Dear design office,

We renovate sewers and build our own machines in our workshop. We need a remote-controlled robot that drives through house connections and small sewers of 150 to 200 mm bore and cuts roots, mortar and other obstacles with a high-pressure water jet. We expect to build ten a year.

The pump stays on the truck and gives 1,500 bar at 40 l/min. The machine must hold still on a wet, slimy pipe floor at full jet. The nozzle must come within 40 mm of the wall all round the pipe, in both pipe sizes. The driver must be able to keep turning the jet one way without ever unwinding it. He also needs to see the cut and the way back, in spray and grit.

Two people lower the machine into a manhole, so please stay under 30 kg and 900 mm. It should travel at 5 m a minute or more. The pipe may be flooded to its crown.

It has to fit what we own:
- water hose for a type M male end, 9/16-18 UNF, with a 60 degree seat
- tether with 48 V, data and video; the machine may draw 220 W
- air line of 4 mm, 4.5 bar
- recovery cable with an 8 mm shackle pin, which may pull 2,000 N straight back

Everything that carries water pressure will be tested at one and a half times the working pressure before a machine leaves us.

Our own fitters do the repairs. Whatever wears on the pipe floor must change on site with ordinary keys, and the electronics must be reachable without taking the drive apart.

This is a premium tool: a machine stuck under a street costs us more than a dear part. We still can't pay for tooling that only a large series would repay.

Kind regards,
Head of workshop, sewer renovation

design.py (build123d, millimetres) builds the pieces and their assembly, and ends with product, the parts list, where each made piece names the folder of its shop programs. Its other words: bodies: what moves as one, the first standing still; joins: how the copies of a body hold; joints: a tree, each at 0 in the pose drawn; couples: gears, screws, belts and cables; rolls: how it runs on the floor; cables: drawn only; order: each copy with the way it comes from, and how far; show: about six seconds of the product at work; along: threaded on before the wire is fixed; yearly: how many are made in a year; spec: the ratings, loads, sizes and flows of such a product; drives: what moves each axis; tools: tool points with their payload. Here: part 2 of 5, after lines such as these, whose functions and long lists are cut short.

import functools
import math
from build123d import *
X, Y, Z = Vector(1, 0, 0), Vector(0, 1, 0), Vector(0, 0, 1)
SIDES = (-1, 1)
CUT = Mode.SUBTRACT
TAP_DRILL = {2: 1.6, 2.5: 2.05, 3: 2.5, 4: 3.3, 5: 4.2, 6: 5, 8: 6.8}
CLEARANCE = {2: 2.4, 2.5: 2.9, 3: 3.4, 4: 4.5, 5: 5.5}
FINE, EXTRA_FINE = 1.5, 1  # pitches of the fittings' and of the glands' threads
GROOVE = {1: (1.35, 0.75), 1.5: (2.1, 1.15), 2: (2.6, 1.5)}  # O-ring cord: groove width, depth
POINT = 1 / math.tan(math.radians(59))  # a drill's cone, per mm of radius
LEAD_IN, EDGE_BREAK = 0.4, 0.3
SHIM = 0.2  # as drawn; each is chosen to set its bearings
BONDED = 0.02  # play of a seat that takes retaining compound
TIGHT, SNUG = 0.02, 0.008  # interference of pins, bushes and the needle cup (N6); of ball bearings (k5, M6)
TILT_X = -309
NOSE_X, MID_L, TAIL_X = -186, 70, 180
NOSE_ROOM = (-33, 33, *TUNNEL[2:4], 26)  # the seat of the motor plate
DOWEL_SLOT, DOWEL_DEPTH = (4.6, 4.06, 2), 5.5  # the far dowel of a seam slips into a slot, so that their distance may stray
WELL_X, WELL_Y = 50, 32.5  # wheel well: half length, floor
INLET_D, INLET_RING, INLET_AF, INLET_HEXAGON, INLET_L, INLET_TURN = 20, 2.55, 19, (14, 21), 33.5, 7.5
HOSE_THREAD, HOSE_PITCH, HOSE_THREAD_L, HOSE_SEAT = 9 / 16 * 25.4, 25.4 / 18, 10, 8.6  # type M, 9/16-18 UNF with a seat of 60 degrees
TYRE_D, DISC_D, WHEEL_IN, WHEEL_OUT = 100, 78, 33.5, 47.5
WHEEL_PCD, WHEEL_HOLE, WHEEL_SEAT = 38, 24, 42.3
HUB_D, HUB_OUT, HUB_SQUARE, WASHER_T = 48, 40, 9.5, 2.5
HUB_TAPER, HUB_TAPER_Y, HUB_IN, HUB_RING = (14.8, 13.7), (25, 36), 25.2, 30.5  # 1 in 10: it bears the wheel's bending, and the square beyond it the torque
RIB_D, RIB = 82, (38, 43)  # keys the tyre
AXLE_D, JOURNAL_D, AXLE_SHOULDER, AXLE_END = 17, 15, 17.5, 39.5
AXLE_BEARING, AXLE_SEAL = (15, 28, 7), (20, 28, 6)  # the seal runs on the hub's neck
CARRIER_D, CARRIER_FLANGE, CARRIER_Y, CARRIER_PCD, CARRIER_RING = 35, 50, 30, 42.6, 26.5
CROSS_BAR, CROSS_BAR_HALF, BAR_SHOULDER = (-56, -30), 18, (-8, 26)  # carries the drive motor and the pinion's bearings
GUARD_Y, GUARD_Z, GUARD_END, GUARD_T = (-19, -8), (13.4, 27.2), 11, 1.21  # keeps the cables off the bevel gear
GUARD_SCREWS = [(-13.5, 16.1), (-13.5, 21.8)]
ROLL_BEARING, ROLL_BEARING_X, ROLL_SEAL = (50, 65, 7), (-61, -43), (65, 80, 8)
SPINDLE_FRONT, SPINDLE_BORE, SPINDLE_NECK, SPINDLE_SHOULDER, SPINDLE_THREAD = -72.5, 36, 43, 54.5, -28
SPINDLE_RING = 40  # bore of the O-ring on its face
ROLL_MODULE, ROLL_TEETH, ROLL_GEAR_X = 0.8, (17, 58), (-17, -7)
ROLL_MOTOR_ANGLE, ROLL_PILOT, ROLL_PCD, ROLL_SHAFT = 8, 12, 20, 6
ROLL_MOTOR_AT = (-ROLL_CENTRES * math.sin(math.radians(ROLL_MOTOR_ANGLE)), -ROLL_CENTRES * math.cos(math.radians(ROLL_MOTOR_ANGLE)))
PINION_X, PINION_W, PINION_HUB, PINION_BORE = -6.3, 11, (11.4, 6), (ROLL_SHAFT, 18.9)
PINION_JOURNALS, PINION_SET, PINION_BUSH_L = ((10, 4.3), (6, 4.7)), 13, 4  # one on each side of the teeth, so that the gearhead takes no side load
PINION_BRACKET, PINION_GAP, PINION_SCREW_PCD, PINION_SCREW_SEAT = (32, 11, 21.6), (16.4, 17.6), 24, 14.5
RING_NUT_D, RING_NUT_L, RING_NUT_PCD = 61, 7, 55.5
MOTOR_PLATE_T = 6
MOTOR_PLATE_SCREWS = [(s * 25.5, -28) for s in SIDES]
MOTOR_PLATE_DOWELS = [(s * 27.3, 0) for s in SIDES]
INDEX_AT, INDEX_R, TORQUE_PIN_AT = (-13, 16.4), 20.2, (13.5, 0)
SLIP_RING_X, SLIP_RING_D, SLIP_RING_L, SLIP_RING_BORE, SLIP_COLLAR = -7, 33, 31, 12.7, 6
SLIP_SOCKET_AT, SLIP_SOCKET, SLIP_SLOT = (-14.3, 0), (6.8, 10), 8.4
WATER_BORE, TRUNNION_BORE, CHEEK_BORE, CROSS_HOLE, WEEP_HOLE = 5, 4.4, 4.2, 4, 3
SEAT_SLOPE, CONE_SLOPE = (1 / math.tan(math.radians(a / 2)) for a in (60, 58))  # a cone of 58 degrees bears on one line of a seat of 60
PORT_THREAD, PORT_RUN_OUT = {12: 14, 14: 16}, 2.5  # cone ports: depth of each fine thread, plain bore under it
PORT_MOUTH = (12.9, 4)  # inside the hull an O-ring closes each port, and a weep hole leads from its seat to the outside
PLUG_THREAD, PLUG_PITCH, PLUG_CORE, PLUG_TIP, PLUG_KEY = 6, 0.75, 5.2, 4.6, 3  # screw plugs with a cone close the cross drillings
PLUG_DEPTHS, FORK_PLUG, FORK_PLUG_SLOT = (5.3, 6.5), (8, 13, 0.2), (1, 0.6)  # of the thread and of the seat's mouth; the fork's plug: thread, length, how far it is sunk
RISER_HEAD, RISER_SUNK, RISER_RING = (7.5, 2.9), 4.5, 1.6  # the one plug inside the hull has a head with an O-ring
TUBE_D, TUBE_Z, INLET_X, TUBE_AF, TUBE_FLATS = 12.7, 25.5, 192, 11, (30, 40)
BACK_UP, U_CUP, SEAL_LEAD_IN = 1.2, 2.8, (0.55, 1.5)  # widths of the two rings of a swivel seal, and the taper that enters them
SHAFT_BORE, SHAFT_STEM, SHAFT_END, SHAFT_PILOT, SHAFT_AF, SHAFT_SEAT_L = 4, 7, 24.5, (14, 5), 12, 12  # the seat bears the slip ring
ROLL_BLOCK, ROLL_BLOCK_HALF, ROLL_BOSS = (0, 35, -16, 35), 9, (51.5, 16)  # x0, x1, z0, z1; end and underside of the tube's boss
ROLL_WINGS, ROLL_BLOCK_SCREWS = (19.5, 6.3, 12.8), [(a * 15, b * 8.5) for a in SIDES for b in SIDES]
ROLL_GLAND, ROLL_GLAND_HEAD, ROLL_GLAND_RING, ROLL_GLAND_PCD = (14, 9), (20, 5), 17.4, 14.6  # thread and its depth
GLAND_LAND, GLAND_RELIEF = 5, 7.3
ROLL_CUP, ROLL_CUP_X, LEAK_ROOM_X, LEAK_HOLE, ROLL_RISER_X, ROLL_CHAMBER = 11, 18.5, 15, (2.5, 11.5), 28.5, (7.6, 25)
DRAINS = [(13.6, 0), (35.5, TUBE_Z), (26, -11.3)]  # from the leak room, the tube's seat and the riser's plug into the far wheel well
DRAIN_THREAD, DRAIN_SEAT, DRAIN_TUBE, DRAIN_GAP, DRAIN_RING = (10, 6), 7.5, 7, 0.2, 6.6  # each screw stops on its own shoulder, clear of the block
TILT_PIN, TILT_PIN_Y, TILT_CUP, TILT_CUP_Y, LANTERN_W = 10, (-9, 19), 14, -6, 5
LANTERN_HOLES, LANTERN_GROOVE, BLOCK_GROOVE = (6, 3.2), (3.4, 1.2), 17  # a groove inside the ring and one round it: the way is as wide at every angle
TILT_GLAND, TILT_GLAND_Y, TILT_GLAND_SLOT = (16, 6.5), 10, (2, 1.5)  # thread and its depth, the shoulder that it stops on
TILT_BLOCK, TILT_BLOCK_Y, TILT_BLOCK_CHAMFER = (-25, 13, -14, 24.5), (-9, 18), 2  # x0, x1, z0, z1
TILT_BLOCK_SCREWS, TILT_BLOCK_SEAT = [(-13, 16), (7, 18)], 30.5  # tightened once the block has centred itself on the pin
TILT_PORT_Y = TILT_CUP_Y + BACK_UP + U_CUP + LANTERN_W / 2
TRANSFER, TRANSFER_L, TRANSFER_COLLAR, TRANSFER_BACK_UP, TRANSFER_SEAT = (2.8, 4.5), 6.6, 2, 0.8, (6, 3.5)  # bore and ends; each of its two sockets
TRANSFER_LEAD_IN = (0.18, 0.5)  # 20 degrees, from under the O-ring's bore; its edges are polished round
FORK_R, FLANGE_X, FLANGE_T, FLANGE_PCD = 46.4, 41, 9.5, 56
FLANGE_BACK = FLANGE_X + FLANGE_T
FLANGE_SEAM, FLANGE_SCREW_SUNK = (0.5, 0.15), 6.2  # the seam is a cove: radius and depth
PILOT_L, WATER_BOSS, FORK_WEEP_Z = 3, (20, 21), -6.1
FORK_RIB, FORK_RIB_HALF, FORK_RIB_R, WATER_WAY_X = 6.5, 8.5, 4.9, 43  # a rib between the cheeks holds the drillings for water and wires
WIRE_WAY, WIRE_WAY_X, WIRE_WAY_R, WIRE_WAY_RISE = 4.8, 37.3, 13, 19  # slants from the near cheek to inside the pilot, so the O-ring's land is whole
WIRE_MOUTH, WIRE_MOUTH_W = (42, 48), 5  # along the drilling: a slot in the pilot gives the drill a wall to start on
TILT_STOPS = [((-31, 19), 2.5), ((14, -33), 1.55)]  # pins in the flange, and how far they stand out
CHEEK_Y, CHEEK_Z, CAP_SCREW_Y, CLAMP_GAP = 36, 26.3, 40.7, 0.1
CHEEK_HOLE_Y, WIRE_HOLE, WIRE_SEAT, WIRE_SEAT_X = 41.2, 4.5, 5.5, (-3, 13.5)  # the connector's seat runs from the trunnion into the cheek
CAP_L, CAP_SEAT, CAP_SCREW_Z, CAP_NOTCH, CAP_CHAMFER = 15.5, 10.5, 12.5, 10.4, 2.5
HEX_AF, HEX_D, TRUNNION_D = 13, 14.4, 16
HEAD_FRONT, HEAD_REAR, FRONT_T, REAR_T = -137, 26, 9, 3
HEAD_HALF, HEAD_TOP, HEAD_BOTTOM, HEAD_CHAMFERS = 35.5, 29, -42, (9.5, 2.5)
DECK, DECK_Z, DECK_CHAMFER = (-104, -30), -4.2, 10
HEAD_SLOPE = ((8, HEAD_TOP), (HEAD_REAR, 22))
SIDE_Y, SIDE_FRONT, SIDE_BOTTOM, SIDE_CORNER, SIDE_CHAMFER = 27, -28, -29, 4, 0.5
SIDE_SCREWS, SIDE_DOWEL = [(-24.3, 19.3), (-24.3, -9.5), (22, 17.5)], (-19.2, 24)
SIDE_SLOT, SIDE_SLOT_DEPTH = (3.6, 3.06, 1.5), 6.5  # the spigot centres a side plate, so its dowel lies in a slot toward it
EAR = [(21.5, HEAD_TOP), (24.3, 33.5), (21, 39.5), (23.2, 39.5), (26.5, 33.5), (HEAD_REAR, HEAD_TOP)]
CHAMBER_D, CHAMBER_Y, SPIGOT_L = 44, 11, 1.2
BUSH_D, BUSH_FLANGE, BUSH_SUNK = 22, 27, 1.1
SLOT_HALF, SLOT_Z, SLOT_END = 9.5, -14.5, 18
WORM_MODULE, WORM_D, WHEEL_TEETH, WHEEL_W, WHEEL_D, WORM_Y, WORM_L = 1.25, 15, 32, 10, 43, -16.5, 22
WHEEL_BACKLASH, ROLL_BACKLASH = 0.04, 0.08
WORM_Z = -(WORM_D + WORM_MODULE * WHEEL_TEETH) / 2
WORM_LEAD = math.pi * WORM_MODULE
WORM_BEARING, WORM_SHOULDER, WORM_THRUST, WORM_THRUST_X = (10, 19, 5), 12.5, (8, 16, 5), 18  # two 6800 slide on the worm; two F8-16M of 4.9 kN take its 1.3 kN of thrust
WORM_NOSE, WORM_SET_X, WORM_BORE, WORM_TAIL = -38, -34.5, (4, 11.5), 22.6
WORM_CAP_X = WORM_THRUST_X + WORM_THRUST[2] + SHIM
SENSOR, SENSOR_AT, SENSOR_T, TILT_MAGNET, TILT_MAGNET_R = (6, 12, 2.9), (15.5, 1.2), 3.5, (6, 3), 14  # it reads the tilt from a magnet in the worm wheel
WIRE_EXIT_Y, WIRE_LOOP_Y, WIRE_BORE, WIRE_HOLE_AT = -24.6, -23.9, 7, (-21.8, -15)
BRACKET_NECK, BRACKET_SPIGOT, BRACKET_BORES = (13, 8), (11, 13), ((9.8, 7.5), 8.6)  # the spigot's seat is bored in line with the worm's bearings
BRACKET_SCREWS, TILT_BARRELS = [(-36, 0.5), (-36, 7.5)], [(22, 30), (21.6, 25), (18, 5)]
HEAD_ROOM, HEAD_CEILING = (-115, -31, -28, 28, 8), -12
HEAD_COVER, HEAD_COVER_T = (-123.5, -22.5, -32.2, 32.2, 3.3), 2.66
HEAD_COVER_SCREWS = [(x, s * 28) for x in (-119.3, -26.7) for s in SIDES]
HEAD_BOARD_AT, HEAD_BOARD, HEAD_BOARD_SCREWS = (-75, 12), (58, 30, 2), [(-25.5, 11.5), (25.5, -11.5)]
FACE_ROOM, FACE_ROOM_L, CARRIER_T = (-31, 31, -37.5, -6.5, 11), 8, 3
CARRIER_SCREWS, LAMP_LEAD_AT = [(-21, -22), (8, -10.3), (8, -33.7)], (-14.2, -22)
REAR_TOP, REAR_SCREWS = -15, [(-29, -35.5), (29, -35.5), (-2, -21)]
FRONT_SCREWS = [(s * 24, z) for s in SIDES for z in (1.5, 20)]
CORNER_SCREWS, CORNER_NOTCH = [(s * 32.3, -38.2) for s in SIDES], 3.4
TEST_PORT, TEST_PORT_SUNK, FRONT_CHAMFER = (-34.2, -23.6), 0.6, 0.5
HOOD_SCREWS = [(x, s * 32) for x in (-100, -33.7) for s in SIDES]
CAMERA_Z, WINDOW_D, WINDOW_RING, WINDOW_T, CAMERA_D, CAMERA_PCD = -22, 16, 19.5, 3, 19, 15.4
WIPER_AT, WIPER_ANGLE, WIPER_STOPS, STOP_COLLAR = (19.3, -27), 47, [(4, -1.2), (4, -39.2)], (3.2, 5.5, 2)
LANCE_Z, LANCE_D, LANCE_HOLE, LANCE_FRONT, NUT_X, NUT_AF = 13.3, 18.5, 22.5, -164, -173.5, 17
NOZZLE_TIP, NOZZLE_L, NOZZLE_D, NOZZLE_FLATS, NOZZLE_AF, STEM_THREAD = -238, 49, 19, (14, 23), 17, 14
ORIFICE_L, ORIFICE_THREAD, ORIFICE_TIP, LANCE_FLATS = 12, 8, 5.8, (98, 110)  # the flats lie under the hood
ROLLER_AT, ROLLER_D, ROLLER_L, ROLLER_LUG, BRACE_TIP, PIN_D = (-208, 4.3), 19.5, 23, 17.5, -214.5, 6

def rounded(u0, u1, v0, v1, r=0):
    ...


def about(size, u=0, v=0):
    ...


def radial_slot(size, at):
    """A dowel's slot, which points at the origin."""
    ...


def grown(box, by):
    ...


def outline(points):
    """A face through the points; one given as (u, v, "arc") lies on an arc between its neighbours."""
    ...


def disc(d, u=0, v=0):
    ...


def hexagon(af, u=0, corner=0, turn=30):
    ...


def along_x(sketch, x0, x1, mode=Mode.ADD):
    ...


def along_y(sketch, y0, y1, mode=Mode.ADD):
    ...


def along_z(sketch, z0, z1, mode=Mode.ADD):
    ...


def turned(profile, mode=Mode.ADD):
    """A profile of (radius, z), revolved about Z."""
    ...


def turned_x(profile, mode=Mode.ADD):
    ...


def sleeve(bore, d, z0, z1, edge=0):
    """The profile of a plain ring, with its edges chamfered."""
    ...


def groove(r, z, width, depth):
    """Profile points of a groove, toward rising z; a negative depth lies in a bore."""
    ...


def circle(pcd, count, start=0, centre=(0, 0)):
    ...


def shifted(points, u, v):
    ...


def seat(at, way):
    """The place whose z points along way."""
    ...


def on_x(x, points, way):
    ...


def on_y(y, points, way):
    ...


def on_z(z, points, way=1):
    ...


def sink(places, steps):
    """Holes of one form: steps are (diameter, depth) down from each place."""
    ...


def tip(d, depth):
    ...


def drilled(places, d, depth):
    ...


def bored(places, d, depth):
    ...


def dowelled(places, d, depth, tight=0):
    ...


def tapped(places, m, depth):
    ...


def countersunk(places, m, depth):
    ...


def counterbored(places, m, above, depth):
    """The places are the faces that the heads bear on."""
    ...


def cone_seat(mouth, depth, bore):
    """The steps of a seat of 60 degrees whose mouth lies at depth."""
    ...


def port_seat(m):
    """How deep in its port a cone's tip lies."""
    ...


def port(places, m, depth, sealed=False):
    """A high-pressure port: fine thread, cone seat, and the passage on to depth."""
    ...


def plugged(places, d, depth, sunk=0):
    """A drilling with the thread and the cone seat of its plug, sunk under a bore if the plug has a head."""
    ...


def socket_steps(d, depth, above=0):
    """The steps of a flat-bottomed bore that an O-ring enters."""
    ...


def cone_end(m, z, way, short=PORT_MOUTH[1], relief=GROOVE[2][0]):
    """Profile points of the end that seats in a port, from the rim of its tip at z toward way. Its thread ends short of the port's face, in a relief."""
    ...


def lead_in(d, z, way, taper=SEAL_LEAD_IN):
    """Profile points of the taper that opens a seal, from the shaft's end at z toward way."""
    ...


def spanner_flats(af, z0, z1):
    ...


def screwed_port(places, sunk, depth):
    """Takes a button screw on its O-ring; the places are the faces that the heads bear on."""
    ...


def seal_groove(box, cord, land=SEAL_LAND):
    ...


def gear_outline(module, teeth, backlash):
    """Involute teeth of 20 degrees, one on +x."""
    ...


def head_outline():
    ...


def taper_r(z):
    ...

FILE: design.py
def make_gear_guard():
    t, x, (foot, roof) = GUARD_T, CROSS_BAR[1], GUARD_Z
    with BuildPart() as guard:
        with BuildSketch(mode=Mode.PRIVATE) as section:
            add(outline([(x, foot), (x + t, foot), (x + t, roof), (GUARD_END, roof), (GUARD_END, roof + t), (x, roof + t)]))
            for corner, r in (((x + t, roof), t), ((x, roof + t), 2 * t)):
                fillet(section.vertices().sort_by_distance(corner)[0], r)
        along_y(section.sketch, *GUARD_Y)
        bored(on_x(x, GUARD_SCREWS, -1), CLEARANCE[3], t)
    return guard.part


def make_bearing_carrier():
    inner, r = AXLE_SHOULDER + 0.5, CARRIER_D / 2 - 0.015
    bearing, seal, step = (AXLE_BEARING[1] - SNUG) / 2, AXLE_SEAL[1] / 2, AXLE_SHOULDER + AXLE_BEARING[2] + SHIM
    floor = WELL_Y - AXLE_SEAL[2]
    with BuildPart() as carrier:
        turned([(bearing + LEAD_IN, inner), (r - 0.6, inner), (r, inner + 1), *groove(r, CARRIER_RING, *GROOVE[1.5]), (r, CARRIER_Y), (CARRIER_FLANGE / 2, CARRIER_Y),
                (CARRIER_FLANGE / 2, WELL_Y), (seal + LEAD_IN, WELL_Y), (seal, WELL_Y - LEAD_IN), (seal, floor), (12, floor), (12, step), (bearing, step), (bearing, inner + LEAD_IN)])
        countersunk(on_z(WELL_Y, circle(CARRIER_PCD, 4, 45)), 3, WELL_Y - CARRIER_Y)
    return carrier.part


def hub_bore():
    """Profile points of the taper, which runs on past the end of the axle's taper so that the screw can draw it home."""
    return [(taper_r(z), z) for z in (HUB_IN + LEAD_IN, HUB_TAPER_Y[1] + 0.6)]


def make_wheel_hub():
    r, neck, (mouth, floor), (width, depth) = HUB_D / 2 - 0.02, AXLE_SEAL[0] / 2, hub_bore(), GROOVE[1]
    ring = [(taper_r(HUB_RING + width / 2), HUB_RING + width / 2), *[(taper_r(HUB_RING) + depth, HUB_RING + s * width / 2) for s in (1, -1)], (taper_r(HUB_RING - width / 2), HUB_RING - width / 2)]
    with BuildPart() as hub:
        turned([(mouth[0] + LEAD_IN, HUB_IN), *lead_in(2 * neck, HUB_IN, 1), (neck, WHEEL_IN - 0.5), (neck + 0.5, WHEEL_IN), (r - LEAD_IN, WHEEL_IN), (r, WHEEL_IN + LEAD_IN),
                (r, HUB_OUT - LEAD_IN), (r - LEAD_IN, HUB_OUT), (0, HUB_OUT), (0, floor[1]), floor, *ring, mouth])
        along_z(rounded(*about((HUB_SQUARE, HUB_SQUARE, 0))), floor[1], HUB_OUT, CUT)
        bored(on_z(HUB_OUT, circle(WHEEL_PCD, 8)), 5, HUB_OUT - WHEEL_IN)
    return hub.part


def make_hub_washer():
    with BuildPart() as washer:
        turned(sleeve(CLEARANCE[5], WHEEL_HOLE - 0.4, HUB_OUT, HUB_OUT + WASHER_T, 0.3))
    return washer.part


def rim():
    return [(DISC_D / 2, WHEEL_IN), (DISC_D / 2, RIB[0]), (RIB_D / 2, RIB[0]), (RIB_D / 2, RIB[1]), (DISC_D / 2, RIB[1]), (DISC_D / 2, WHEEL_OUT)]


def make_wheel_disc():
    hole, hub = WHEEL_HOLE / 2, HUB_D / 2
    with BuildPart() as wheel:
        turned([*rim(), (hole + 0.6, WHEEL_OUT), (hole, WHEEL_OUT - 0.6), (hole, HUB_OUT), (hub, HUB_OUT), (hub, WHEEL_IN + LEAD_IN), (hub + LEAD_IN, WHEEL_IN)])
        counterbored(on_z(WHEEL_SEAT, circle(WHEEL_PCD, 8)), 5, WHEEL_OUT - WHEEL_SEAT, WHEEL_SEAT - HUB_OUT)
    return wheel.part


def make_tyre():
    with BuildPart() as tyre:
        with BuildSketch(Plane.XZ) as section:
            add(outline([*rim(), (TYRE_D / 2, WHEEL_OUT), (TYRE_D / 2, WHEEL_IN)]))
            fillet(section.vertices().group_by(Axis.X)[-1], 6.5)
        revolve(axis=Axis.Z)
    return tyre.part


# ---- Roll joint; z runs toward the tail, from the nose's rear face

def make_spindle():
    bore, journal, seat_r = SPINDLE_BORE / 2, ROLL_SEAL[0] / 2, (ROLL_BEARING[0] + SNUG) / 2
    shoulder, nut = ROLL_BEARING_X[0], ROLL_BEARING_X[1] + ROLL_BEARING[2]
    ring = SPINDLE_RING / 2
    with BuildPart() as spindle:
        turned([(bore + LEAD_IN, SPINDLE_FRONT), (journal - LEAD_IN, SPINDLE_FRONT), (journal, SPINDLE_FRONT + LEAD_IN), (journal, shoulder - 1.7), (journal - 0.6, shoulder - 0.7),
                (SPINDLE_SHOULDER / 2, shoulder - 0.7), (SPINDLE_SHOULDER / 2, shoulder), (seat_r, shoulder), *groove(seat_r, nut + 0.8, 2.65, 1.2), (seat_r, SPINDLE_THREAD - 1),
                (seat_r - 1, SPINDLE_THREAD), (SPINDLE_NECK / 2, SPINDLE_THREAD), (SPINDLE_NECK / 2, ROLL_GEAR_X[1]), (bore, ROLL_GEAR_X[1]), (bore, SPINDLE_FRONT + LEAD_IN)])
        turned(sleeve(2 * ring, 2 * (ring + GROOVE[2][0]), SPINDLE_FRONT, SPINDLE_FRONT + GROOVE[2][1]), CUT)
        along_z(gear_outline(ROLL_MODULE, ROLL_TEETH[1], ROLL_BACKLASH) - disc(SPINDLE_BORE), *ROLL_GEAR_X)
        tapped(on_z(SPINDLE_FRONT, circle(FLANGE_PCD, 6, 30), -1), 4, 6.2)
        dowelled(on_z(SPINDLE_FRONT, circle(FLANGE_PCD, 1, 60), -1), 4, 4.8, TIGHT)
        drilled(on_z(ROLL_GEAR_X[1], [(INDEX_R, 0)]), 2.1, 3)  # for the index magnet
    return spindle.part


def make_ring_nut():
    bore, r, boss = ROLL_BEARING[0] / 2, RING_NUT_D / 2, SPINDLE_SHOULDER / 2
    with BuildPart() as nut:
        turned([(bore, 0), (boss, 0), (boss, 0.6), (r - LEAD_IN, 0.6), (r, 0.6 + LEAD_IN), (r, RING_NUT_L - LEAD_IN), (r - LEAD_IN, RING_NUT_L), (bore, RING_NUT_L)])
        drilled(on_z(RING_NUT_L, circle(RING_NUT_PCD, 4)), 3, 3.5)
    return nut.part


def make_roll_pinion():
    (rear, back), (nose, length), top = *PINION_JOURNALS, PINION_W + PINION_HUB[1]
    a, b, hub = rear / 2 - 0.02, nose / 2 - 0.02, PINION_HUB[0] / 2
    with BuildPart() as pinion:
        turned([(0, -back), (a - 0.3, -back), (a, 0.3 - back), (a, 0), (hub, 0), (hub, top), (b, top), (b, top + length - LEAD_IN), (b - LEAD_IN, top + length), (0, top + length)])
        along_z(gear_outline(ROLL_MODULE, ROLL_TEETH[0], ROLL_BACKLASH), 0, PINION_W)
        dowelled(on_z(-back, [(0, 0)], -1), *PINION_BORE, -BONDED)
        bored(on_x(hub, [(0, PINION_SET)], 1), 3, hub)
    return pinion.part


def make_pinion_bush():
    bore, r = PINION_JOURNALS[0][0] / 2, (ROLL_PILOT + 2 * TIGHT) / 2
    with BuildPart() as bush:
        turned([(bore, 0), (r - 0.3, 0), (r, 0.6), (r, PINION_BUSH_L), (bore + LEAD_IN, PINION_BUSH_L), (bore, PINION_BUSH_L - LEAD_IN)])
    return bush.part


def make_pinion_bracket():
    """Bears the pinion's nose, and is tightened once that has centred it."""
    (length, width, height), (gap, deep), bore = PINION_BRACKET, PINION_GAP, PINION_JOURNALS[1][0]
    with BuildPart() as bracket:
        along_z(rounded(*about((length, width, 2))), 0, height)
        along_z(rounded(-gap / 2, gap / 2, -width, width), 0, deep, CUT)
        sink(on_z(deep, [(0, 0)], -1), [(bore + 2 * LEAD_IN, 0), (bore, LEAD_IN), (bore, height - deep)])
        counterbored(on_z(PINION_SCREW_SEAT, circle(PINION_SCREW_PCD, 2)), 3, height - PINION_SCREW_SEAT, PINION_SCREW_SEAT)
    return bracket.part


def roll_motor_screws():
    return circle(ROLL_PCD, 3, 90 - ROLL_MOTOR_ANGLE, ROLL_MOTOR_AT)


def slip_slot():
    """The way for the slip ring's socket, open toward the axis."""
    return (SLIP_SOCKET_AT[0] - SLIP_SLOT / 2, 0, -SLIP_SLOT / 2, SLIP_SLOT / 2, 3.3)


def make_motor_plate():
    t = MOTOR_PLATE_T
    with BuildPart() as plate:
        along_x(rounded(*grown(NOSE_ROOM, -0.04)), -t, 0)
        along_x(rounded(*slip_slot()), -t, 0, CUT)
        along_x(radial_slot(DOWEL_SLOT, MOTOR_PLATE_DOWELS[1]), -t, 0, CUT)
        countersunk(on_x(0, MOTOR_PLATE_SCREWS, 1), 3, t)
        countersunk(on_x(-t, roll_motor_screws(), -1), 3, t)
        for points, d in (([(0, 0)], ROLL_GLAND_HEAD[0]), ([ROLL_MOTOR_AT], ROLL_PILOT), (MOTOR_PLATE_DOWELS[:1], 4), ([TORQUE_PIN_AT], 3 - TIGHT),
                          ([INDEX_AT, *ROLL_BLOCK_SCREWS], 5), (circle(PINION_SCREW_PCD, 2, -ROLL_MOTOR_ANGLE, ROLL_MOTOR_AT), 3)):
            bored(on_x(-t, points, -1), d, t)
    return plate.part


# ---- Water path

TUBE_X = (NOSE_X + ROLL_BOSS[0] - port_seat(12), INLET_X + port_seat(12))
FORK_PORT_X = FLANGE_BACK + WATER_BOSS[1] - SHAFT_PILOT[1]
SHAFT_X = TILT_X + FORK_PORT_X - port_seat(12)
LANCE_REAR = TILT_BLOCK[0] + port_seat(12)
NOZZLE_REAR = NOZZLE_TIP + NOZZLE_L
STEM_X = (NOZZLE_REAR - port_seat(STEM_THREAD), LANCE_FRONT + port_seat(STEM_THREAD))
TUBE_L, SHAFT_L, LANCE_L, STEM_L = TUBE_X[1] - TUBE_X[0], NOSE_X + SHAFT_END - SHAFT_X, LANCE_REAR - LANCE_FRONT, STEM_X[1] - STEM_X[0]
SHAFT_SHOULDER = NOSE_X + SLIP_RING_X - SLIP_RING_L - SLIP_COLLAR - SHAFT_X
SHAFT_COLLAR, SHAFT_FLATS = port_seat(12) + 0.3, (port_seat(12) + SHAFT_PILOT[1] + 0.5, SHAFT_SHOULDER)
CONE_RING = port_seat(12) - PORT_MOUTH[1] + GROOVE[2][0] / 2  # from a cone's tip to its O-ring
WEEP_DEPTH = PORT_THREAD[12] + PORT_RUN_OUT / 2
LANCE_END = cone_end(12, LANCE_L, -1, 1.5, 3)


def make_inlet():
    r, corner, hose, neck = INLET_D / 2 - 0.07, 0.58 * INLET_AF, HOSE_THREAD / 2, HOSE_THREAD / 2 - 1.05
    (front, rear), thread = INLET_HEXAGON, INLET_L - HOSE_THREAD_L
    with BuildPart() as inlet:
        turned([(0, 0), (r - LEAD_IN, 0), (r, 0.7), *groove(r, INLET_RING, GROOVE[1.5][0], GROOVE[1.5][1] - 0.07), (r, front), (corner, front), (corner, rear - 0.9), (INLET_AF / 2 - 0.2, rear),
                (neck, rear), (neck, thread), (hose, thread), (hose, INLET_L - 1), (hose - 1, INLET_L), (0, INLET_L)])
        along_z(disc(2 * INLET_AF) - hexagon(INLET_AF), front, rear, CUT)
        port(on_z(0, [(0, 0)], -1), 12, INLET_L, sealed=True)
        sink(on_z(INLET_L, [(0, 0)]), cone_seat(HOSE_SEAT, 0, WATER_BORE))
        bored(on_x(INLET_AF / 2, [(0, WEEP_DEPTH)], 1), 2, INLET_AF / 2)
    return inlet.part


def make_pressure_tube():
    front, rear = cone_end(12, 0, 1), cone_end(12, TUBE_L, -1)
    with BuildPart() as tube:
        turned([(WATER_BORE / 2, 0), *front, (TUBE_D / 2, front[-1][1]), (TUBE_D / 2, rear[-1][1]), *rear[::-1], (WATER_BORE / 2, TUBE_L)])
        spanner_flats(TUBE_AF, *(TUBE_L - z for z in TUBE_FLATS[::-1]))
    return tube.part

def make_water_shaft():
    r, pilot, stem, root = SLIP_RING_BORE / 2 - 0.02, SHAFT_PILOT[0] / 2 - 0.005, SHAFT_STEM / 2 - 0.015, SHAFT_SHOULDER + SHAFT_SEAT_L
    front = cone_end(12, 0, 1)
    with BuildPart() as shaft:
        turned([(SHAFT_BORE / 2, 0), *front, (r, front[-1][1]), (r, SHAFT_COLLAR), (pilot - LEAD_IN, SHAFT_COLLAR), (pilot, SHAFT_COLLAR + LEAD_IN), (pilot, SHAFT_SHOULDER), (r, SHAFT_SHOULDER),
                (r, root - LEAD_IN), (r - LEAD_IN, root), (stem + 1, root), (stem + 0.3, root + 0.3, "arc"), (stem, root + 1), *lead_in(2 * stem, SHAFT_L, -1)[::-1], (SHAFT_BORE / 2, SHAFT_L)])
        spanner_flats(SHAFT_AF, *SHAFT_FLATS)
    return shaft.part


def make_roll_swivel_block():
    (x0, x1, z0, z1), (end, under), (wing, t, high), half = ROLL_BLOCK, ROLL_BOSS, ROLL_WINGS, ROLL_BLOCK_HALF
    (m, thread), recess, floor = ROLL_GLAND, GROOVE[1.5][1], ROLL_CUP_X + BACK_UP + U_CUP
    with BuildPart() as block:
        along_y(outline([(x0, z0), (x1, z0), (x1, under), (end, under), (end, z1), (x0, z1)]), -half, half)
        along_x(rounded(-wing, wing, -high, high) - rounded(-2 * wing, SLIP_SOCKET_AT[0] + SLIP_SLOT / 2, *slip_slot()[2:]), x0, t)
        fillet([e for e in block.edges().filter_by(Axis.X) if abs(abs(e.center().Y) - half) < 0.01 and abs(e.center().Z - high) < 0.01], 3.3)
        fillet([e for e in block.edges().filter_by(Axis.X) if abs(abs(e.center().Y) - half) < 0.01 and abs(e.center().Z + high) < 0.01], 2.5)
        bored(on_x(x0, ROLL_BLOCK_SCREWS, -1), CLEARANCE[5], t)
        bored(on_x(x0, [TORQUE_PIN_AT], -1), 3.02, t)
        sink(on_x(x0, [(0, 0)], -1), [(ROLL_GLAND_RING, 0), (ROLL_GLAND_RING, recess), (m, recess), (m, thread), (m - EXTRA_FINE, thread), (m - EXTRA_FINE, LEAK_ROOM_X - (m - EXTRA_FINE - ROLL_CUP) / 2 * POINT),
                                      (ROLL_CUP, LEAK_ROOM_X), (ROLL_CUP, floor), (ROLL_CHAMBER[0], floor), ROLL_CHAMBER, (CROSS_HOLE, ROLL_CHAMBER[1] + (ROLL_CHAMBER[0] - CROSS_HOLE) / 2 * POINT),
                                      *tip(CROSS_HOLE, ROLL_RISER_X)])
        port(on_x(end, [(0, TUBE_Z)], 1), 12, end - ROLL_RISER_X, sealed=True)
        plugged(on_z(z0, [(ROLL_RISER_X, 0)], -1), CROSS_HOLE, TUBE_Z - z0, RISER_SUNK)
        for place, deep in zip(on_y(half, DRAINS, 1), (5, 5, 6)):
            sink([place], [(DRAIN_RING, 0), (DRAIN_RING, recess - DRAIN_GAP), (WEEP_HOLE, recess - DRAIN_GAP), *tip(WEEP_HOLE, deep)])
    return block.part


def make_roll_gland():
    """Guides the stem and backs its seal. What leaks past leaves by the cross hole, and two O-rings keep it from the hull."""
    (m, thread), (d, t), bore, neck = ROLL_GLAND, ROLL_GLAND_HEAD, SHAFT_STEM / 2 + 0.01, ROLL_CUP / 2 - 0.01
    relief, head, free, land = m / 2 - 0.8, d / 2 - 0.01, GLAND_RELIEF / 2, ROLL_CUP_X - GLAND_LAND
    with BuildPart() as gland:
        turned([(free + LEAD_IN, -t), (head - LEAD_IN, -t), (head, LEAD_IN - t), (head, 0), (relief, 0), (relief, 2), (m / 2, 2), (m / 2, thread - 2.2), (m / 2 - 0.7, thread - 1.5),
                (neck, thread - 1.5), (neck, ROLL_CUP_X - 0.3), (neck - 0.3, ROLL_CUP_X), (bore, ROLL_CUP_X), (bore, land), (free, land - (free - bore) * POINT),
                *groove(free, -t / 2, GROOVE[1.5][0], free - bore - GROOVE[1.5][1])[::-1], (free, LEAD_IN - t)])
        bored(on_y(neck, [(0, LEAK_HOLE[1])], 1), LEAK_HOLE[0], ROLL_CUP)
        drilled(on_z(-t, circle(ROLL_GLAND_PCD, 2), -1), 2.5, 3)
    return gland.part


DRAIN_L, DRAIN_SHOULDER = WELL_Y - 0.2 - ROLL_BLOCK_HALF - DRAIN_GAP, DRAIN_SEAT - 0.2


def make_drain_screw():
    """Hollow; it goes in with thread sealant."""
    m, tube, collar, end = DRAIN_THREAD[0] / 2, DRAIN_TUBE / 2, (DRAIN_THREAD[0] - EXTRA_FINE) / 2 - 0.15, DRAIN_THREAD[1] - 1.2
    with BuildPart() as screw:
        turned([(WEEP_HOLE / 2, -DRAIN_L), (tube - 0.2, -DRAIN_L), (tube, 0.2 - DRAIN_L), (tube, -DRAIN_SHOULDER), (collar, -DRAIN_SHOULDER), (collar, -end - 0.65), (m, -end),
                (m, -0.6), (m - 0.6, 0), (WEEP_HOLE / 2, 0)])
        along_z(rounded(-2 * m, 2 * m, -TILT_GLAND_SLOT[0] / 2, TILT_GLAND_SLOT[0] / 2), -TILT_GLAND_SLOT[1], 0, CUT)
    return screw.part


def plug_end(sunk=0):
    """Profile points from the middle of a plug's tip to the start of its thread."""
    end, nose, thread = sunk + cone_seat(PLUG_CORE, PLUG_DEPTHS[1], PLUG_TIP)[1][1], PLUG_CORE / 2 - 0.1, sunk + PLUG_DEPTHS[0] - 0.7
    return [(0, -end), (PLUG_TIP / 2, -end), (nose, (nose - PLUG_TIP / 2) * CONE_SLOPE - end), (nose, -thread - 0.5), (PLUG_THREAD / 2, -thread)]


def key_socket():
    drilled(on_z(0, [(0, 0)]), PLUG_KEY, PLUG_KEY + 0.5)
    along_z(hexagon(PLUG_KEY + 0.04), -PLUG_KEY, 0, CUT)


def make_bore_plug():
    with BuildPart() as plug:
        turned([*plug_end(), (PLUG_THREAD / 2, -0.45), (PLUG_THREAD / 2 - 0.45, 0), (0, 0)])
        key_socket()
    return plug.part


def make_riser_plug():
    (d, length), neck = RISER_HEAD, PLUG_CORE / 2 - 0.1
    r = d / 2 - 0.03
    with BuildPart() as plug:
        turned([*plug_end(RISER_SUNK), (PLUG_THREAD / 2, -RISER_SUNK), (neck, -RISER_SUNK), (neck, -length), (r, -length), *groove(r, -RISER_RING, GROOVE[1][0], GROOVE[1][1] - 0.03), (r, 0), (0, 0)])
        key_socket()
    return plug.part


def make_fork_plug():
    """Screwed in and brazed with nickel filler BNi-2. The cheek's drilling is then carried on through its wall, so it needs no clocking."""
    (m, length, sunk), (slot, deep) = FORK_PLUG, FORK_PLUG_SLOT
    corner = CHEEK_HOLE_Y - FORK_R + sunk
    with BuildPart() as plug:
        turned(sleeve(0, m, -length, 0, 0.45))
        drilled(on_z(-length, [(0, 0)], -1), CROSS_HOLE, length + corner + 1)
        drilled(on_x(-m / 2, [(0, corner)], -1), CHEEK_BORE, m / 2 - 0.5)
        along_z(rounded(-slot / 2, slot / 2, -m, m), -deep, 0, CUT)
    return plug.part


def make_tilt_swivel_block():
    (x0, x1, z0, z1), (y0, y1), c, (m, thread) = TILT_BLOCK, TILT_BLOCK_Y, TILT_BLOCK_CHAMFER, TILT_GLAND
    step, floor, core = y1 - TILT_GLAND_Y, y1 - TILT_CUP_Y, m - EXTRA_FINE
    gallery = [(2 * r, depth) for r, depth in groove(TILT_CUP / 2, y1 - TILT_PORT_Y, LANTERN_GROOVE[0], (TILT_CUP - BLOCK_GROOVE) / 2)]
    with BuildPart() as block:
        along_z(outline([(x0, y0 + c), (x0 + c, y0), (x1, y0), (x1, y1), (x0 + c, y1), (x0, y1 - c)]), z0, z1)
        sink(on_y(y1, [(0, 0)], 1), [(m, 0), (m, thread), (core, thread), (core, step), (TILT_CUP, step), *gallery, (TILT_CUP, floor), (TILT_PIN + 0.06, floor), (TILT_PIN + 0.06, y1 - y0)])
        port(on_x(x0, [(0, LANCE_Z)], -1), 12, -x0)
        plugged(on_z(z1, [(0, TILT_PORT_Y)]), CROSS_HOLE, z1 - 5)
        tapped(on_y(y1, TILT_BLOCK_SCREWS, 1), 5, 8.7)
        drilled(on_z(z1, [(x0 + WEEP_DEPTH, 0)]), 2, z1 - LANCE_Z - 4)
    return block.part


def make_lantern_ring():
    """Spaces the two seals and bears on the pin; the water passes its groove and holes, however it is turned."""
    bore, r, half = TILT_PIN / 2 + 0.01, TILT_CUP / 2 - 0.02, LANTERN_W / 2
    with BuildPart() as ring:
        turned([(bore, -half), (r, -half), (r, half), (bore, half), *groove(bore, 0, LANTERN_GROOVE[0], -LANTERN_GROOVE[1])[::-1]])
        bored([Rot(0, 0, 360 * k / LANTERN_HOLES[0]) * seat((0, r, 0), Y) for k in range(LANTERN_HOLES[0])], LANTERN_HOLES[1], 3)
    return ring.part


def make_tilt_gland():
    m, bore, pilot, collar = TILT_GLAND[0], TILT_PIN / 2 + 0.01, TILT_CUP / 2 - 0.02, TILT_GLAND[0] / 2 - 0.7
    foot, top, (slot, deep) = TILT_PORT_Y + LANTERN_W / 2 + U_CUP + BACK_UP, TILT_BLOCK_Y[1] - 0.2, TILT_GLAND_SLOT
    with BuildPart() as gland:
        turned([(bore, foot), (pilot - 0.3, foot), (pilot, foot + 0.3), (pilot, TILT_GLAND_Y), (collar, TILT_GLAND_Y), (collar, TILT_GLAND_Y + 2), (m / 2, TILT_GLAND_Y + 2.7),
                (m / 2, top - 0.6), (m / 2 - 0.6, top), (bore + LEAD_IN, top), (bore, top - LEAD_IN)])
        along_z(rounded(-m, m, -slot / 2, slot / 2), top - deep, top, CUT)
    return gland.part


def make_transfer_tube():
    (bore, end), r, half, collar = (d / 2 for d in TRANSFER), TRANSFER_SEAT[0] / 2 - 0.01, TRANSFER_L / 2, TRANSFER_COLLAR / 2
    side = [(r, collar), (end, collar), *lead_in(2 * end, half, -1, TRANSFER_LEAD_IN)[::-1], (bore, half)]
    with BuildPart() as tube:
        turned([(r, -z) for r, z in side[::-1]] + side)
    return tube.part


def make_lance():
    r, shoulder = LANCE_D / 2, LANCE_END[-1][1]
    with BuildPart() as lance:
        turned([(WATER_BORE / 2, 0), (r - 0.6, 0), (r, 0.6), (r, shoulder - 0.6), (r - 0.6, shoulder), *LANCE_END[::-1], (WATER_BORE / 2, LANCE_L)])
        port(on_z(0, [(0, 0)], -1), STEM_THREAD, LANCE_L / 2)
        bored([seat(Vector(-1, 1, 0).normalized() * r + Z * 3.5, Vector(-1, 1, 0))], 1.5, 4)  # weep hole
        spanner_flats(NOZZLE_AF, *LANCE_FLATS)
    return lance.part


def make_stem():
    with BuildPart() as stem:
        turned([(WATER_BORE / 2, 0), *cone_end(STEM_THREAD, 0, 1, relief=0), *cone_end(STEM_THREAD, STEM_L, -1, relief=0)[::-1], (WATER_BORE / 2, STEM_L)])
    return stem.part


def make_stem_nut():
    length = LANCE_FRONT - NUT_X
    with BuildPart() as nut:
        turned([(STEM_THREAD / 2, 0), (NUT_AF / 2 - 0.2, 0), (9.5, 0.8), (9.5, length - 2.8), (NUT_AF / 2 - 0.2, length - 2), (NUT_AF / 2 - 0.2, length), (STEM_THREAD / 2, length)])
        along_z(hexagon(NUT_AF), 0, length, Mode.INTERSECT)
    return nut.part


def make_nozzle_body():
    r = NOZZLE_D / 2
    with BuildPart() as nozzle:
        turned([(0, 0), (6, 0), (r, 4.5), (r, NOZZLE_L - 1.5), (r - 1.5, NOZZLE_L), (0, NOZZLE_L)])
        port(on_z(NOZZLE_L, [(0, 0)]), STEM_THREAD, NOZZLE_L - ORIFICE_L)
        sink(on_z(0, [(0, 0)], -1), [(9, 0), (8, 0.5), (8, ORIFICE_THREAD + 1), (TAP_DRILL[8], ORIFICE_THREAD + 1), *cone_seat(TAP_DRILL[8], ORIFICE_L, WATER_BORE)])
        for s in SIDES:
            along_x(rounded(*sorted((s * NOZZLE_AF / 2, s * 12)), *NOZZLE_FLATS), -r, r, CUT)
    return nozzle.part


# ---- Fork and tilt joint

@functools.cache
def fork_blank():
    pilot, boss, end = SPINDLE_BORE / 2 - 0.02, WATER_BOSS[0] / 2, FLANGE_BACK + WATER_BOSS[1]
    with BuildPart() as blank:
        turned_x([(0, CLAMP_GAP), (FORK_R, CLAMP_GAP), (FORK_R, FLANGE_BACK - 0.3), (FORK_R - 0.3, FLANGE_BACK), (pilot, FLANGE_BACK),
                  (pilot, FLANGE_BACK + PILOT_L - LEAD_IN), (pilot - LEAD_IN, FLANGE_BACK + PILOT_L), (boss, FLANGE_BACK + PILOT_L), (boss, end - LEAD_IN), (boss - LEAD_IN, end), (0, end)])
        with Locations(on_x(FLANGE_X, [(0, 0)], 1)):
            Torus(FORK_R + FLANGE_SEAM[0] - FLANGE_SEAM[1], FLANGE_SEAM[0], mode=CUT)
        sink(on_x(end, [(0, 0)], 1), [(SHAFT_PILOT[0] + 2 * LEAD_IN, 0), (SHAFT_PILOT[0], LEAD_IN), SHAFT_PILOT])
        port(on_x(FORK_PORT_X, [(0, 0)], 1), 12, FORK_PORT_X - WATER_WAY_X, sealed=True)
    return blank.part


def cap_screws(s):
    return [(s * CAP_SCREW_Y, k * CAP_SCREW_Z) for k in SIDES]


def wire_way(s):
    """The point s along the slanted drilling, from the near cheek's bore; it passes the roll axis at WIRE_WAY_R."""
    rise, turn = math.radians(WIRE_WAY_RISE), math.asin(WIRE_WAY_R / CHEEK_HOLE_Y)
    return Vector(WIRE_WAY_X, -CHEEK_HOLE_Y, 0) + s * Vector(math.sin(rise), math.cos(rise) * math.cos(turn), -math.cos(rise) * math.sin(turn))


WIRE_WAY_L, WIRE_WAY_OUT = 57, wire_way(1) - wire_way(0)
FORK_PLUG_CORE, FORK_PLUG_DEPTH = FORK_PLUG[0] - 0.8, FORK_PLUG[1] + 1


def make_fork():
    flat, rib, (m, core, deep) = HEX_AF / 2, FLANGE_X - FORK_RIB, (FORK_PLUG[0], FORK_PLUG_CORE, FORK_PLUG_DEPTH)
    with BuildPart() as fork:
        add(fork_blank())
        along_x(rounded(-CHEEK_Y, CHEEK_Y, -60, 60), 0, rib, CUT)
        for s in SIDES:
            along_x(rounded(-CHEEK_Y, CHEEK_Y, *sorted((s * FORK_RIB_HALF, s * 60)), FORK_RIB_R), rib, FLANGE_X, CUT)
            along_x(rounded(-60, 60, *sorted((s * CHEEK_Z, s * 60))), 0, FLANGE_X, CUT)
            along_y(hexagon(HEX_AF + 2 * CLAMP_GAP, -CLAMP_GAP, 1.6), s * CHEEK_Y, s * 50, CUT)
            tapped(on_x(CLAMP_GAP, cap_screws(s), -1), 5, 11)
        seat_l = WIRE_SEAT_X[1] - flat
        sink(on_x(flat, [(-CHEEK_HOLE_Y, 0)], -1), [*socket_steps(WIRE_SEAT, seat_l, 0.5), (WIRE_HOLE, seat_l), *tip(WIRE_HOLE, WIRE_WAY_X - flat)])
        drilled([seat(wire_way(WIRE_WAY_L), WIRE_WAY_OUT)], WIRE_WAY, WIRE_WAY_L)
        centre, end = (tuple(wire_way(s))[1:] for s in (sum(WIRE_MOUTH) / 2, WIRE_MOUTH[1]))
        with BuildSketch(mode=Mode.PRIVATE) as mouth:
            SlotCenterPoint(centre, end, WIRE_MOUTH_W)
        along_x(mouth.sketch, FLANGE_BACK, FLANGE_BACK + PILOT_L, CUT)
        sink(on_x(flat, [(CHEEK_HOLE_Y, 0)], -1), [*socket_steps(*TRANSFER_SEAT, 0.5), (CHEEK_BORE, TRANSFER_SEAT[1]), (CHEEK_BORE, WATER_WAY_X - flat)])
        sink(on_y(FORK_R, [(WATER_WAY_X, 0)], 1), [(m, 0), (m, deep), (core, deep), (core, deep + 1.2), (CHEEK_BORE, deep + 1.2 + (core - CHEEK_BORE) / 2 * POINT), *tip(CHEEK_BORE, FORK_R)])
        drilled(on_x(rib, [(0, FORK_WEEP_Z)], -1), WEEP_HOLE, FORK_PORT_X - WEEP_DEPTH - rib)
        for at, proud in TILT_STOPS:
            bored(on_x(FLANGE_X, [at], -1), PIN_D - TIGHT, 8 - proud)
        counterbored(on_x(FLANGE_X + FLANGE_SCREW_SUNK, circle(FLANGE_PCD, 6, 30), -1), 4, FLANGE_SCREW_SUNK, FLANGE_T - FLANGE_SCREW_SUNK)
        dowelled(on_x(FLANGE_BACK, circle(FLANGE_PCD, 1, 60), 1), 4, 5.5)
    return fork.part


def make_cheek_cap():
    c = CAP_CHAMFER
    with BuildPart() as cap:
        along_x(disc(2 * FORK_R), -CAP_L, -CLAMP_GAP)
        along_y(outline([(0, -CHEEK_Z), (0, CHEEK_Z), (c - CAP_L, CHEEK_Z), (-CAP_L, CHEEK_Z - c), (-CAP_L, c - CHEEK_Z), (c - CAP_L, -CHEEK_Z)]), CHEEK_Y, 50, Mode.INTERSECT)
        along_y(hexagon(HEX_AF + 2 * CLAMP_GAP, CLAMP_GAP, 1.6), CHEEK_Y, 50, CUT)
        for _, z in cap_screws(1):
            along_x(rounded(CHEEK_Y - 1, 50, z - CAP_NOTCH / 2, z + CAP_NOTCH / 2), -CAP_L, -CAP_SEAT, CUT)
        bored(on_x(-CAP_SEAT, cap_screws(1), -1), CLEARANCE[5], CAP_SEAT)
    return cap.part


def trunnion(inner):
    """The journal and the clamped hexagon end; z runs outward from the middle of the head."""
    r = TRUNNION_D / 2 - 0.02
    turned([*inner, (r, CHEEK_Y - 1), (HEX_D / 2, CHEEK_Y), (HEX_D / 2, FORK_R - 0.9), (HEX_AF / 2 - 0.3, FORK_R), (0, FORK_R)])
    along_z(disc(20) - hexagon(HEX_AF), CHEEK_Y, FORK_R, CUT)


def make_gear_trunnion():
    end, shoulder = -WORM_Y - WHEEL_W / 2, -WORM_Y + WHEEL_W / 2
    with BuildPart() as pin:
        trunnion([(0, end), (HEX_D / 2 - 0.9, end), (HEX_D / 2, end + 0.9), (HEX_D / 2, shoulder), (TRUNNION_D / 2 - 0.42, shoulder), (TRUNNION_D / 2 - 0.02, shoulder + LEAD_IN)])
        along_z(disc(20) - hexagon(HEX_AF - 0.06), end, shoulder, CUT)
        drilled(on_z(end, [(0, 0)], -1), WIRE_BORE, CHEEK_HOLE_Y - 2 - end)
        sink(on_x(HEX_AF / 2, [(0, CHEEK_HOLE_Y)], 1), socket_steps(WIRE_SEAT, HEX_AF / 2 - WIRE_SEAT_X[0]))
        bored(on_x(-TRUNNION_D / 2, [(0, -WIRE_EXIT_Y)], -1), WIRE_HOLE, TRUNNION_D / 2)
    return pin.part


def make_water_trunnion():
    r, journal, (end, shoulder) = TILT_PIN / 2 - 0.01, TRUNNION_D / 2 - 0.02, TILT_PIN_Y
    with BuildPart() as pin:
        trunnion([(0, end), *lead_in(2 * r, end, 1), (r, shoulder - 0.6), (r + 0.6, shoulder), (journal - LEAD_IN, shoulder), (journal, shoulder + LEAD_IN)])
        plugged(on_z(end, [(0, 0)], -1), TRUNNION_BORE, CHEEK_HOLE_Y - 0.4 - end)
        sink(on_y(-r, [(0, TILT_PORT_Y)], -1), [(CROSS_HOLE + 2 * LEAD_IN, 0), (CROSS_HOLE + 2 * LEAD_IN, LEAD_IN), (CROSS_HOLE, LEAD_IN * (1 + POINT)), (CROSS_HOLE, r)])  # sunk, so that it spares the seal
        sink(on_x(HEX_AF / 2, [(0, CHEEK_HOLE_Y)], 1), [*socket_steps(*TRANSFER_SEAT), (CROSS_HOLE, TRANSFER_SEAT[1]), *tip(CROSS_HOLE, HEX_AF / 2 - 0.5)])
    return pin.part


BUSH_RING = 30.5


def make_trunnion_bush():
    bore, r, inner, face, flange = TRUNNION_D / 2, BUSH_D / 2 + TIGHT, SIDE_Y - SPIGOT_L + 0.2, CHEEK_Y - 0.15, HEAD_HALF - BUSH_SUNK
    with BuildPart() as bush:
        turned([(bore + LEAD_IN, inner), (r - LEAD_IN, inner), (r, inner + 1), (r, flange), (BUSH_FLANGE / 2, flange), (BUSH_FLANGE / 2, face), (bore + LEAD_IN, face), (bore, face - LEAD_IN),
                *groove(bore, BUSH_RING, GROOVE[1.5][0], -GROOVE[1.5][1] - 0.1)[::-1], (bore, inner + LEAD_IN)])
    return bush.part


WORM_PHASE = -WORM_LEAD / 2  # a groove lies under the wheel's lowest tooth
WORM_GAP = (0.83, 2.81)  # width at the root and depth of the thread's groove


@functools.cache
def worm_blank():
    journal, end, collar, top = WORM_BEARING[0] / 2 - 0.005, WORM_THRUST[0] / 2 - 0.005, 5.7, WORM_D / 2 + WORM_MODULE
    half = [(top, WORM_L / 2), (collar, WORM_L / 2), (collar, WORM_SHOULDER), (journal, WORM_SHOULDER), (journal, WORM_THRUST_X - 0.2), (journal - 0.2, WORM_THRUST_X), (end, WORM_THRUST_X)]
    with BuildPart() as blank:
        turned([(0, WORM_NOSE), (end - LEAD_IN, WORM_NOSE), (end, WORM_NOSE + LEAD_IN), *[(r, -z) for r, z in half[::-1]], *half,
                (end, WORM_TAIL - LEAD_IN), (end - LEAD_IN, WORM_TAIL), (0, WORM_TAIL)])
        dowelled(on_z(WORM_NOSE, [(0, 0)], -1), *WORM_BORE, -BONDED)
    return blank.part


def make_worm():
    top, (width, depth) = WORM_D / 2 + WORM_MODULE, WORM_GAP
    mouth = width / 2 + (depth + 0.2) * math.tan(math.radians(20))
    with BuildPart(mode=Mode.PRIVATE) as turn:
        section = Plane.XZ * outline([(top - depth, -width / 2), (top + 0.2, -mouth), (top + 0.2, mouth), (top - depth, width / 2)])
        sweep(section, Edge.make_helix(WORM_LEAD, WORM_LEAD, WORM_D / 2), is_frenet=True)
    with BuildPart() as worm:
        add(worm_blank())
        for k in range(-4, 4):
            with Locations((0, 0, k * WORM_LEAD + WORM_PHASE)):
                add(turn.part, mode=CUT)
        bored(on_x(WORM_THRUST[0] / 2, [(0, WORM_SET_X)], 1), 3, WORM_THRUST[0] / 2)
    return worm.part


WORM_CAP_RING, THRUST_SEAT = (WORM_CAP_X + HEAD_REAR) / 2, WORM_THRUST[1] + 0.1


def make_worm_cap():
    """Centres the rear thrust bearing, passes its load to the rear plate, and seals the bore."""
    r, skirt = WORM_BEARING[1] / 2 - 0.03, WORM_THRUST_X
    with BuildPart() as cap:
        turned([(0, WORM_CAP_X), (THRUST_SEAT / 2, WORM_CAP_X), (THRUST_SEAT / 2, skirt), (r - 0.3, skirt), (r, skirt + 0.3),
                *groove(r, WORM_CAP_RING, GROOVE[1][0], GROOVE[1][1] - 0.03), (r, HEAD_REAR), (0, HEAD_REAR)])
    return cap.part


# ---- Head

def make_head_housing():
    cover, floor = HEAD_BOTTOM + HEAD_COVER_T, HEAD_FRONT + FACE_ROOM_L
    corner = [(DECK[0] - DECK_CHAMFER - 1, HEAD_HALF + 1), (DECK[0], HEAD_HALF - DECK_CHAMFER)]
    with BuildPart() as head:
        along_x(head_outline(), HEAD_FRONT, HEAD_REAR)
        along_z(outline([*corner, *[(x, -y) for x, y in corner[::-1]], (DECK[1], -HEAD_HALF - 1), (DECK[1], HEAD_HALF + 1)]), DECK_Z, HEAD_TOP, CUT)
        along_z(rounded(DECK[1] - 6, 0, -SLOT_HALF, SLOT_HALF, 4.9), DECK_Z, HEAD_TOP, CUT)
        along_z(rounded(SIDE_FRONT, SLOT_END, -SLOT_HALF, TILT_BLOCK_Y[1], 4.9), SLOT_Z, HEAD_TOP, CUT)
        along_y(outline([*HEAD_SLOPE, (HEAD_REAR, HEAD_TOP)]), -HEAD_HALF, HEAD_HALF, CUT)
        for s in SIDES:
            along_y(rounded(SIDE_FRONT, 40, SIDE_BOTTOM, 40, SIDE_CORNER), s * SIDE_Y, s * HEAD_HALF, CUT)
            tapped(on_y(s * SIDE_Y, SIDE_SCREWS, s), 3, 4.5)
            dowelled(on_y(s * SIDE_Y, [SIDE_DOWEL], s), 3, 4, TIGHT)
        ring = CHAMBER_D + 2 * GROOVE[1][0]
        sink(on_y(-SIDE_Y, [(0, 0)], -1), [(ring, 0), (ring, GROOVE[1][1]), (CHAMBER_D, GROOVE[1][1]), (CHAMBER_D, SIDE_Y - CHAMBER_Y)])
        sink(on_y(SIDE_Y, [(0, 0)], 1), [(CHAMBER_D, 0), (CHAMBER_D, SPIGOT_L + 0.3), (TRUNNION_D + 2, SPIGOT_L + 0.3), (TRUNNION_D + 2, SIDE_Y)])
        bored(on_y(SIDE_Y, TILT_BLOCK_SCREWS, 1), CLEARANCE[5], SIDE_Y - TILT_BLOCK_Y[1])
        bore, deep, thrust = WORM_BEARING[1] - SNUG, HEAD_REAR + WORM_SHOULDER + WORM_BEARING[2], HEAD_REAR + WORM_THRUST_X + WORM_THRUST[2]
        sink(on_x(HEAD_REAR, [(WORM_Y, WORM_Z)], 1), [(bore + 2 * LEAD_IN, 0), (bore, LEAD_IN), (bore, deep), (THRUST_SEAT, deep), (THRUST_SEAT, thrust),
                                                     (BRACKET_SPIGOT[0], thrust), (BRACKET_SPIGOT[0], HEAD_REAR - HEAD_ROOM[1] + 1)])
        sink(on_x(HEAD_REAR, [WIRE_HOLE_AT], 1), [(6 - TIGHT, 0), (6 - TIGHT, 6), (5.9, 6), *tip(5.9, HEAD_REAR - HEAD_ROOM[1] + 0.2)])
        tapped(on_x(HEAD_REAR, REAR_SCREWS, 1), 3, 6)
        along_z(rounded(*HEAD_ROOM), HEAD_BOTTOM, HEAD_CEILING, CUT)
        along_z(rounded(*HEAD_COVER), HEAD_BOTTOM, cover, CUT)
        along_z(seal_groove(HEAD_ROOM, 1.5, 2), cover, cover + GROOVE[1.5][1], CUT)
        tapped(on_z(cover, HEAD_COVER_SCREWS, -1), 3, 4.2)
        tapped(on_z(HEAD_CEILING, BRACKET_SCREWS, -1), 3, 5)
        tapped(on_z(HEAD_CEILING, shifted(HEAD_BOARD_SCREWS, *HEAD_BOARD_AT), -1), 2.5, 4.5)
        tapped(on_z(DECK_Z, HOOD_SCREWS), 2.5, 5.8)
        screwed_port(on_y(TEST_PORT_SUNK - HEAD_HALF, [TEST_PORT], -1), TEST_PORT_SUNK, 10)
        along_x(rounded(*FACE_ROOM), HEAD_FRONT, floor, CUT)
        along_x(seal_groove(FACE_ROOM, 1.5, 2), HEAD_FRONT, HEAD_FRONT + GROOVE[1.5][1], CUT)
        for at, d, depth in (((0, CAMERA_Z), CAMERA_D + 0.5, 20), (WIPER_AT, 16.5, 27), (LAMP_LEAD_AT, 5, 20)):
            bored(on_x(floor, [at], -1), d, depth)
        tapped(on_x(floor, CARRIER_SCREWS, -1), 2.5, 6.3)
        sink(on_x(HEAD_FRONT, [(0, LANCE_Z)], -1), [(LANCE_HOLE, 0), (LANCE_HOLE, 15), (19, 15), (19, DECK[0] - HEAD_FRONT)])
        tapped(on_x(HEAD_FRONT, FRONT_SCREWS, -1), 5, 9.5)
        tapped(on_x(HEAD_FRONT, CORNER_SCREWS, -1), 3, 5.5)
    return head.part

def side_plate(s, top):
    """The plate that carries a trunnion's bush; top is its upper edge behind the front chamfer."""
    gap = 0.1
    with BuildSketch(mode=Mode.PRIVATE) as sketch:
        add(outline([(HEAD_REAR, SIDE_BOTTOM + gap), (SIDE_FRONT + gap, SIDE_BOTTOM + gap), (SIDE_FRONT + gap, HEAD_TOP - 5), (SIDE_FRONT + 5, HEAD_TOP), *top]))
        fillet(sketch.vertices().group_by(Axis.X)[0].sort_by(Axis.Y)[0], SIDE_CORNER)
    with BuildPart() as blank:
        along_y(sketch.sketch, s * SIDE_Y, s * HEAD_HALF)
        chamfer(blank.faces().sort_by(Axis.Y)[::s][-1].edges(), SIDE_CHAMFER)
    add(blank.part)
    along_y(disc(CHAMBER_D - 0.05), s * SIDE_Y, s * (SIDE_Y - SPIGOT_L))
    sink(on_y(s * HEAD_HALF, [(0, 0)], s), [(BUSH_FLANGE + 0.4, 0), (BUSH_FLANGE + 0.4, BUSH_SUNK), (BUSH_D + 2 * LEAD_IN, BUSH_SUNK), (BUSH_D, BUSH_SUNK + LEAD_IN), (BUSH_D, 12)])
    countersunk(on_y(s * HEAD_HALF, SIDE_SCREWS, s), 3, HEAD_HALF - SIDE_Y)
    bored(on_y(s * HEAD_HALF, [SIDE_DOWEL], s), 3, HEAD_HALF - SIDE_Y)
    along_y(radial_slot(SIDE_SLOT, SIDE_DOWEL), s * SIDE_Y, s * (SIDE_Y + SIDE_SLOT_DEPTH), CUT)


def make_gear_side_plate():
    with BuildPart() as plate:
        side_plate(-1, EAR)
        along_y(rounded(*about(SENSOR, *SENSOR_AT)), SPIGOT_L - SIDE_Y, SPIGOT_L - SIDE_Y - SENSOR_T, CUT)
    return plate.part


def make_water_side_plate():
    with BuildPart() as plate:
        side_plate(1, HEAD_SLOPE)
        counterbored(on_y(TILT_BLOCK_SEAT, TILT_BLOCK_SCREWS, 1), 5, HEAD_HALF - TILT_BLOCK_SEAT, TILT_BLOCK_SEAT - SIDE_Y + SPIGOT_L)
    return plate.part


def make_rear_plate():
    with BuildPart() as plate:
        along_x(head_outline(), 0, REAR_T)
        along_x(rounded(-40, 40, REAR_TOP, 40), 0, REAR_T, CUT)
        countersunk(on_x(REAR_T, REAR_SCREWS, 1), 3, REAR_T)
    return plate.part
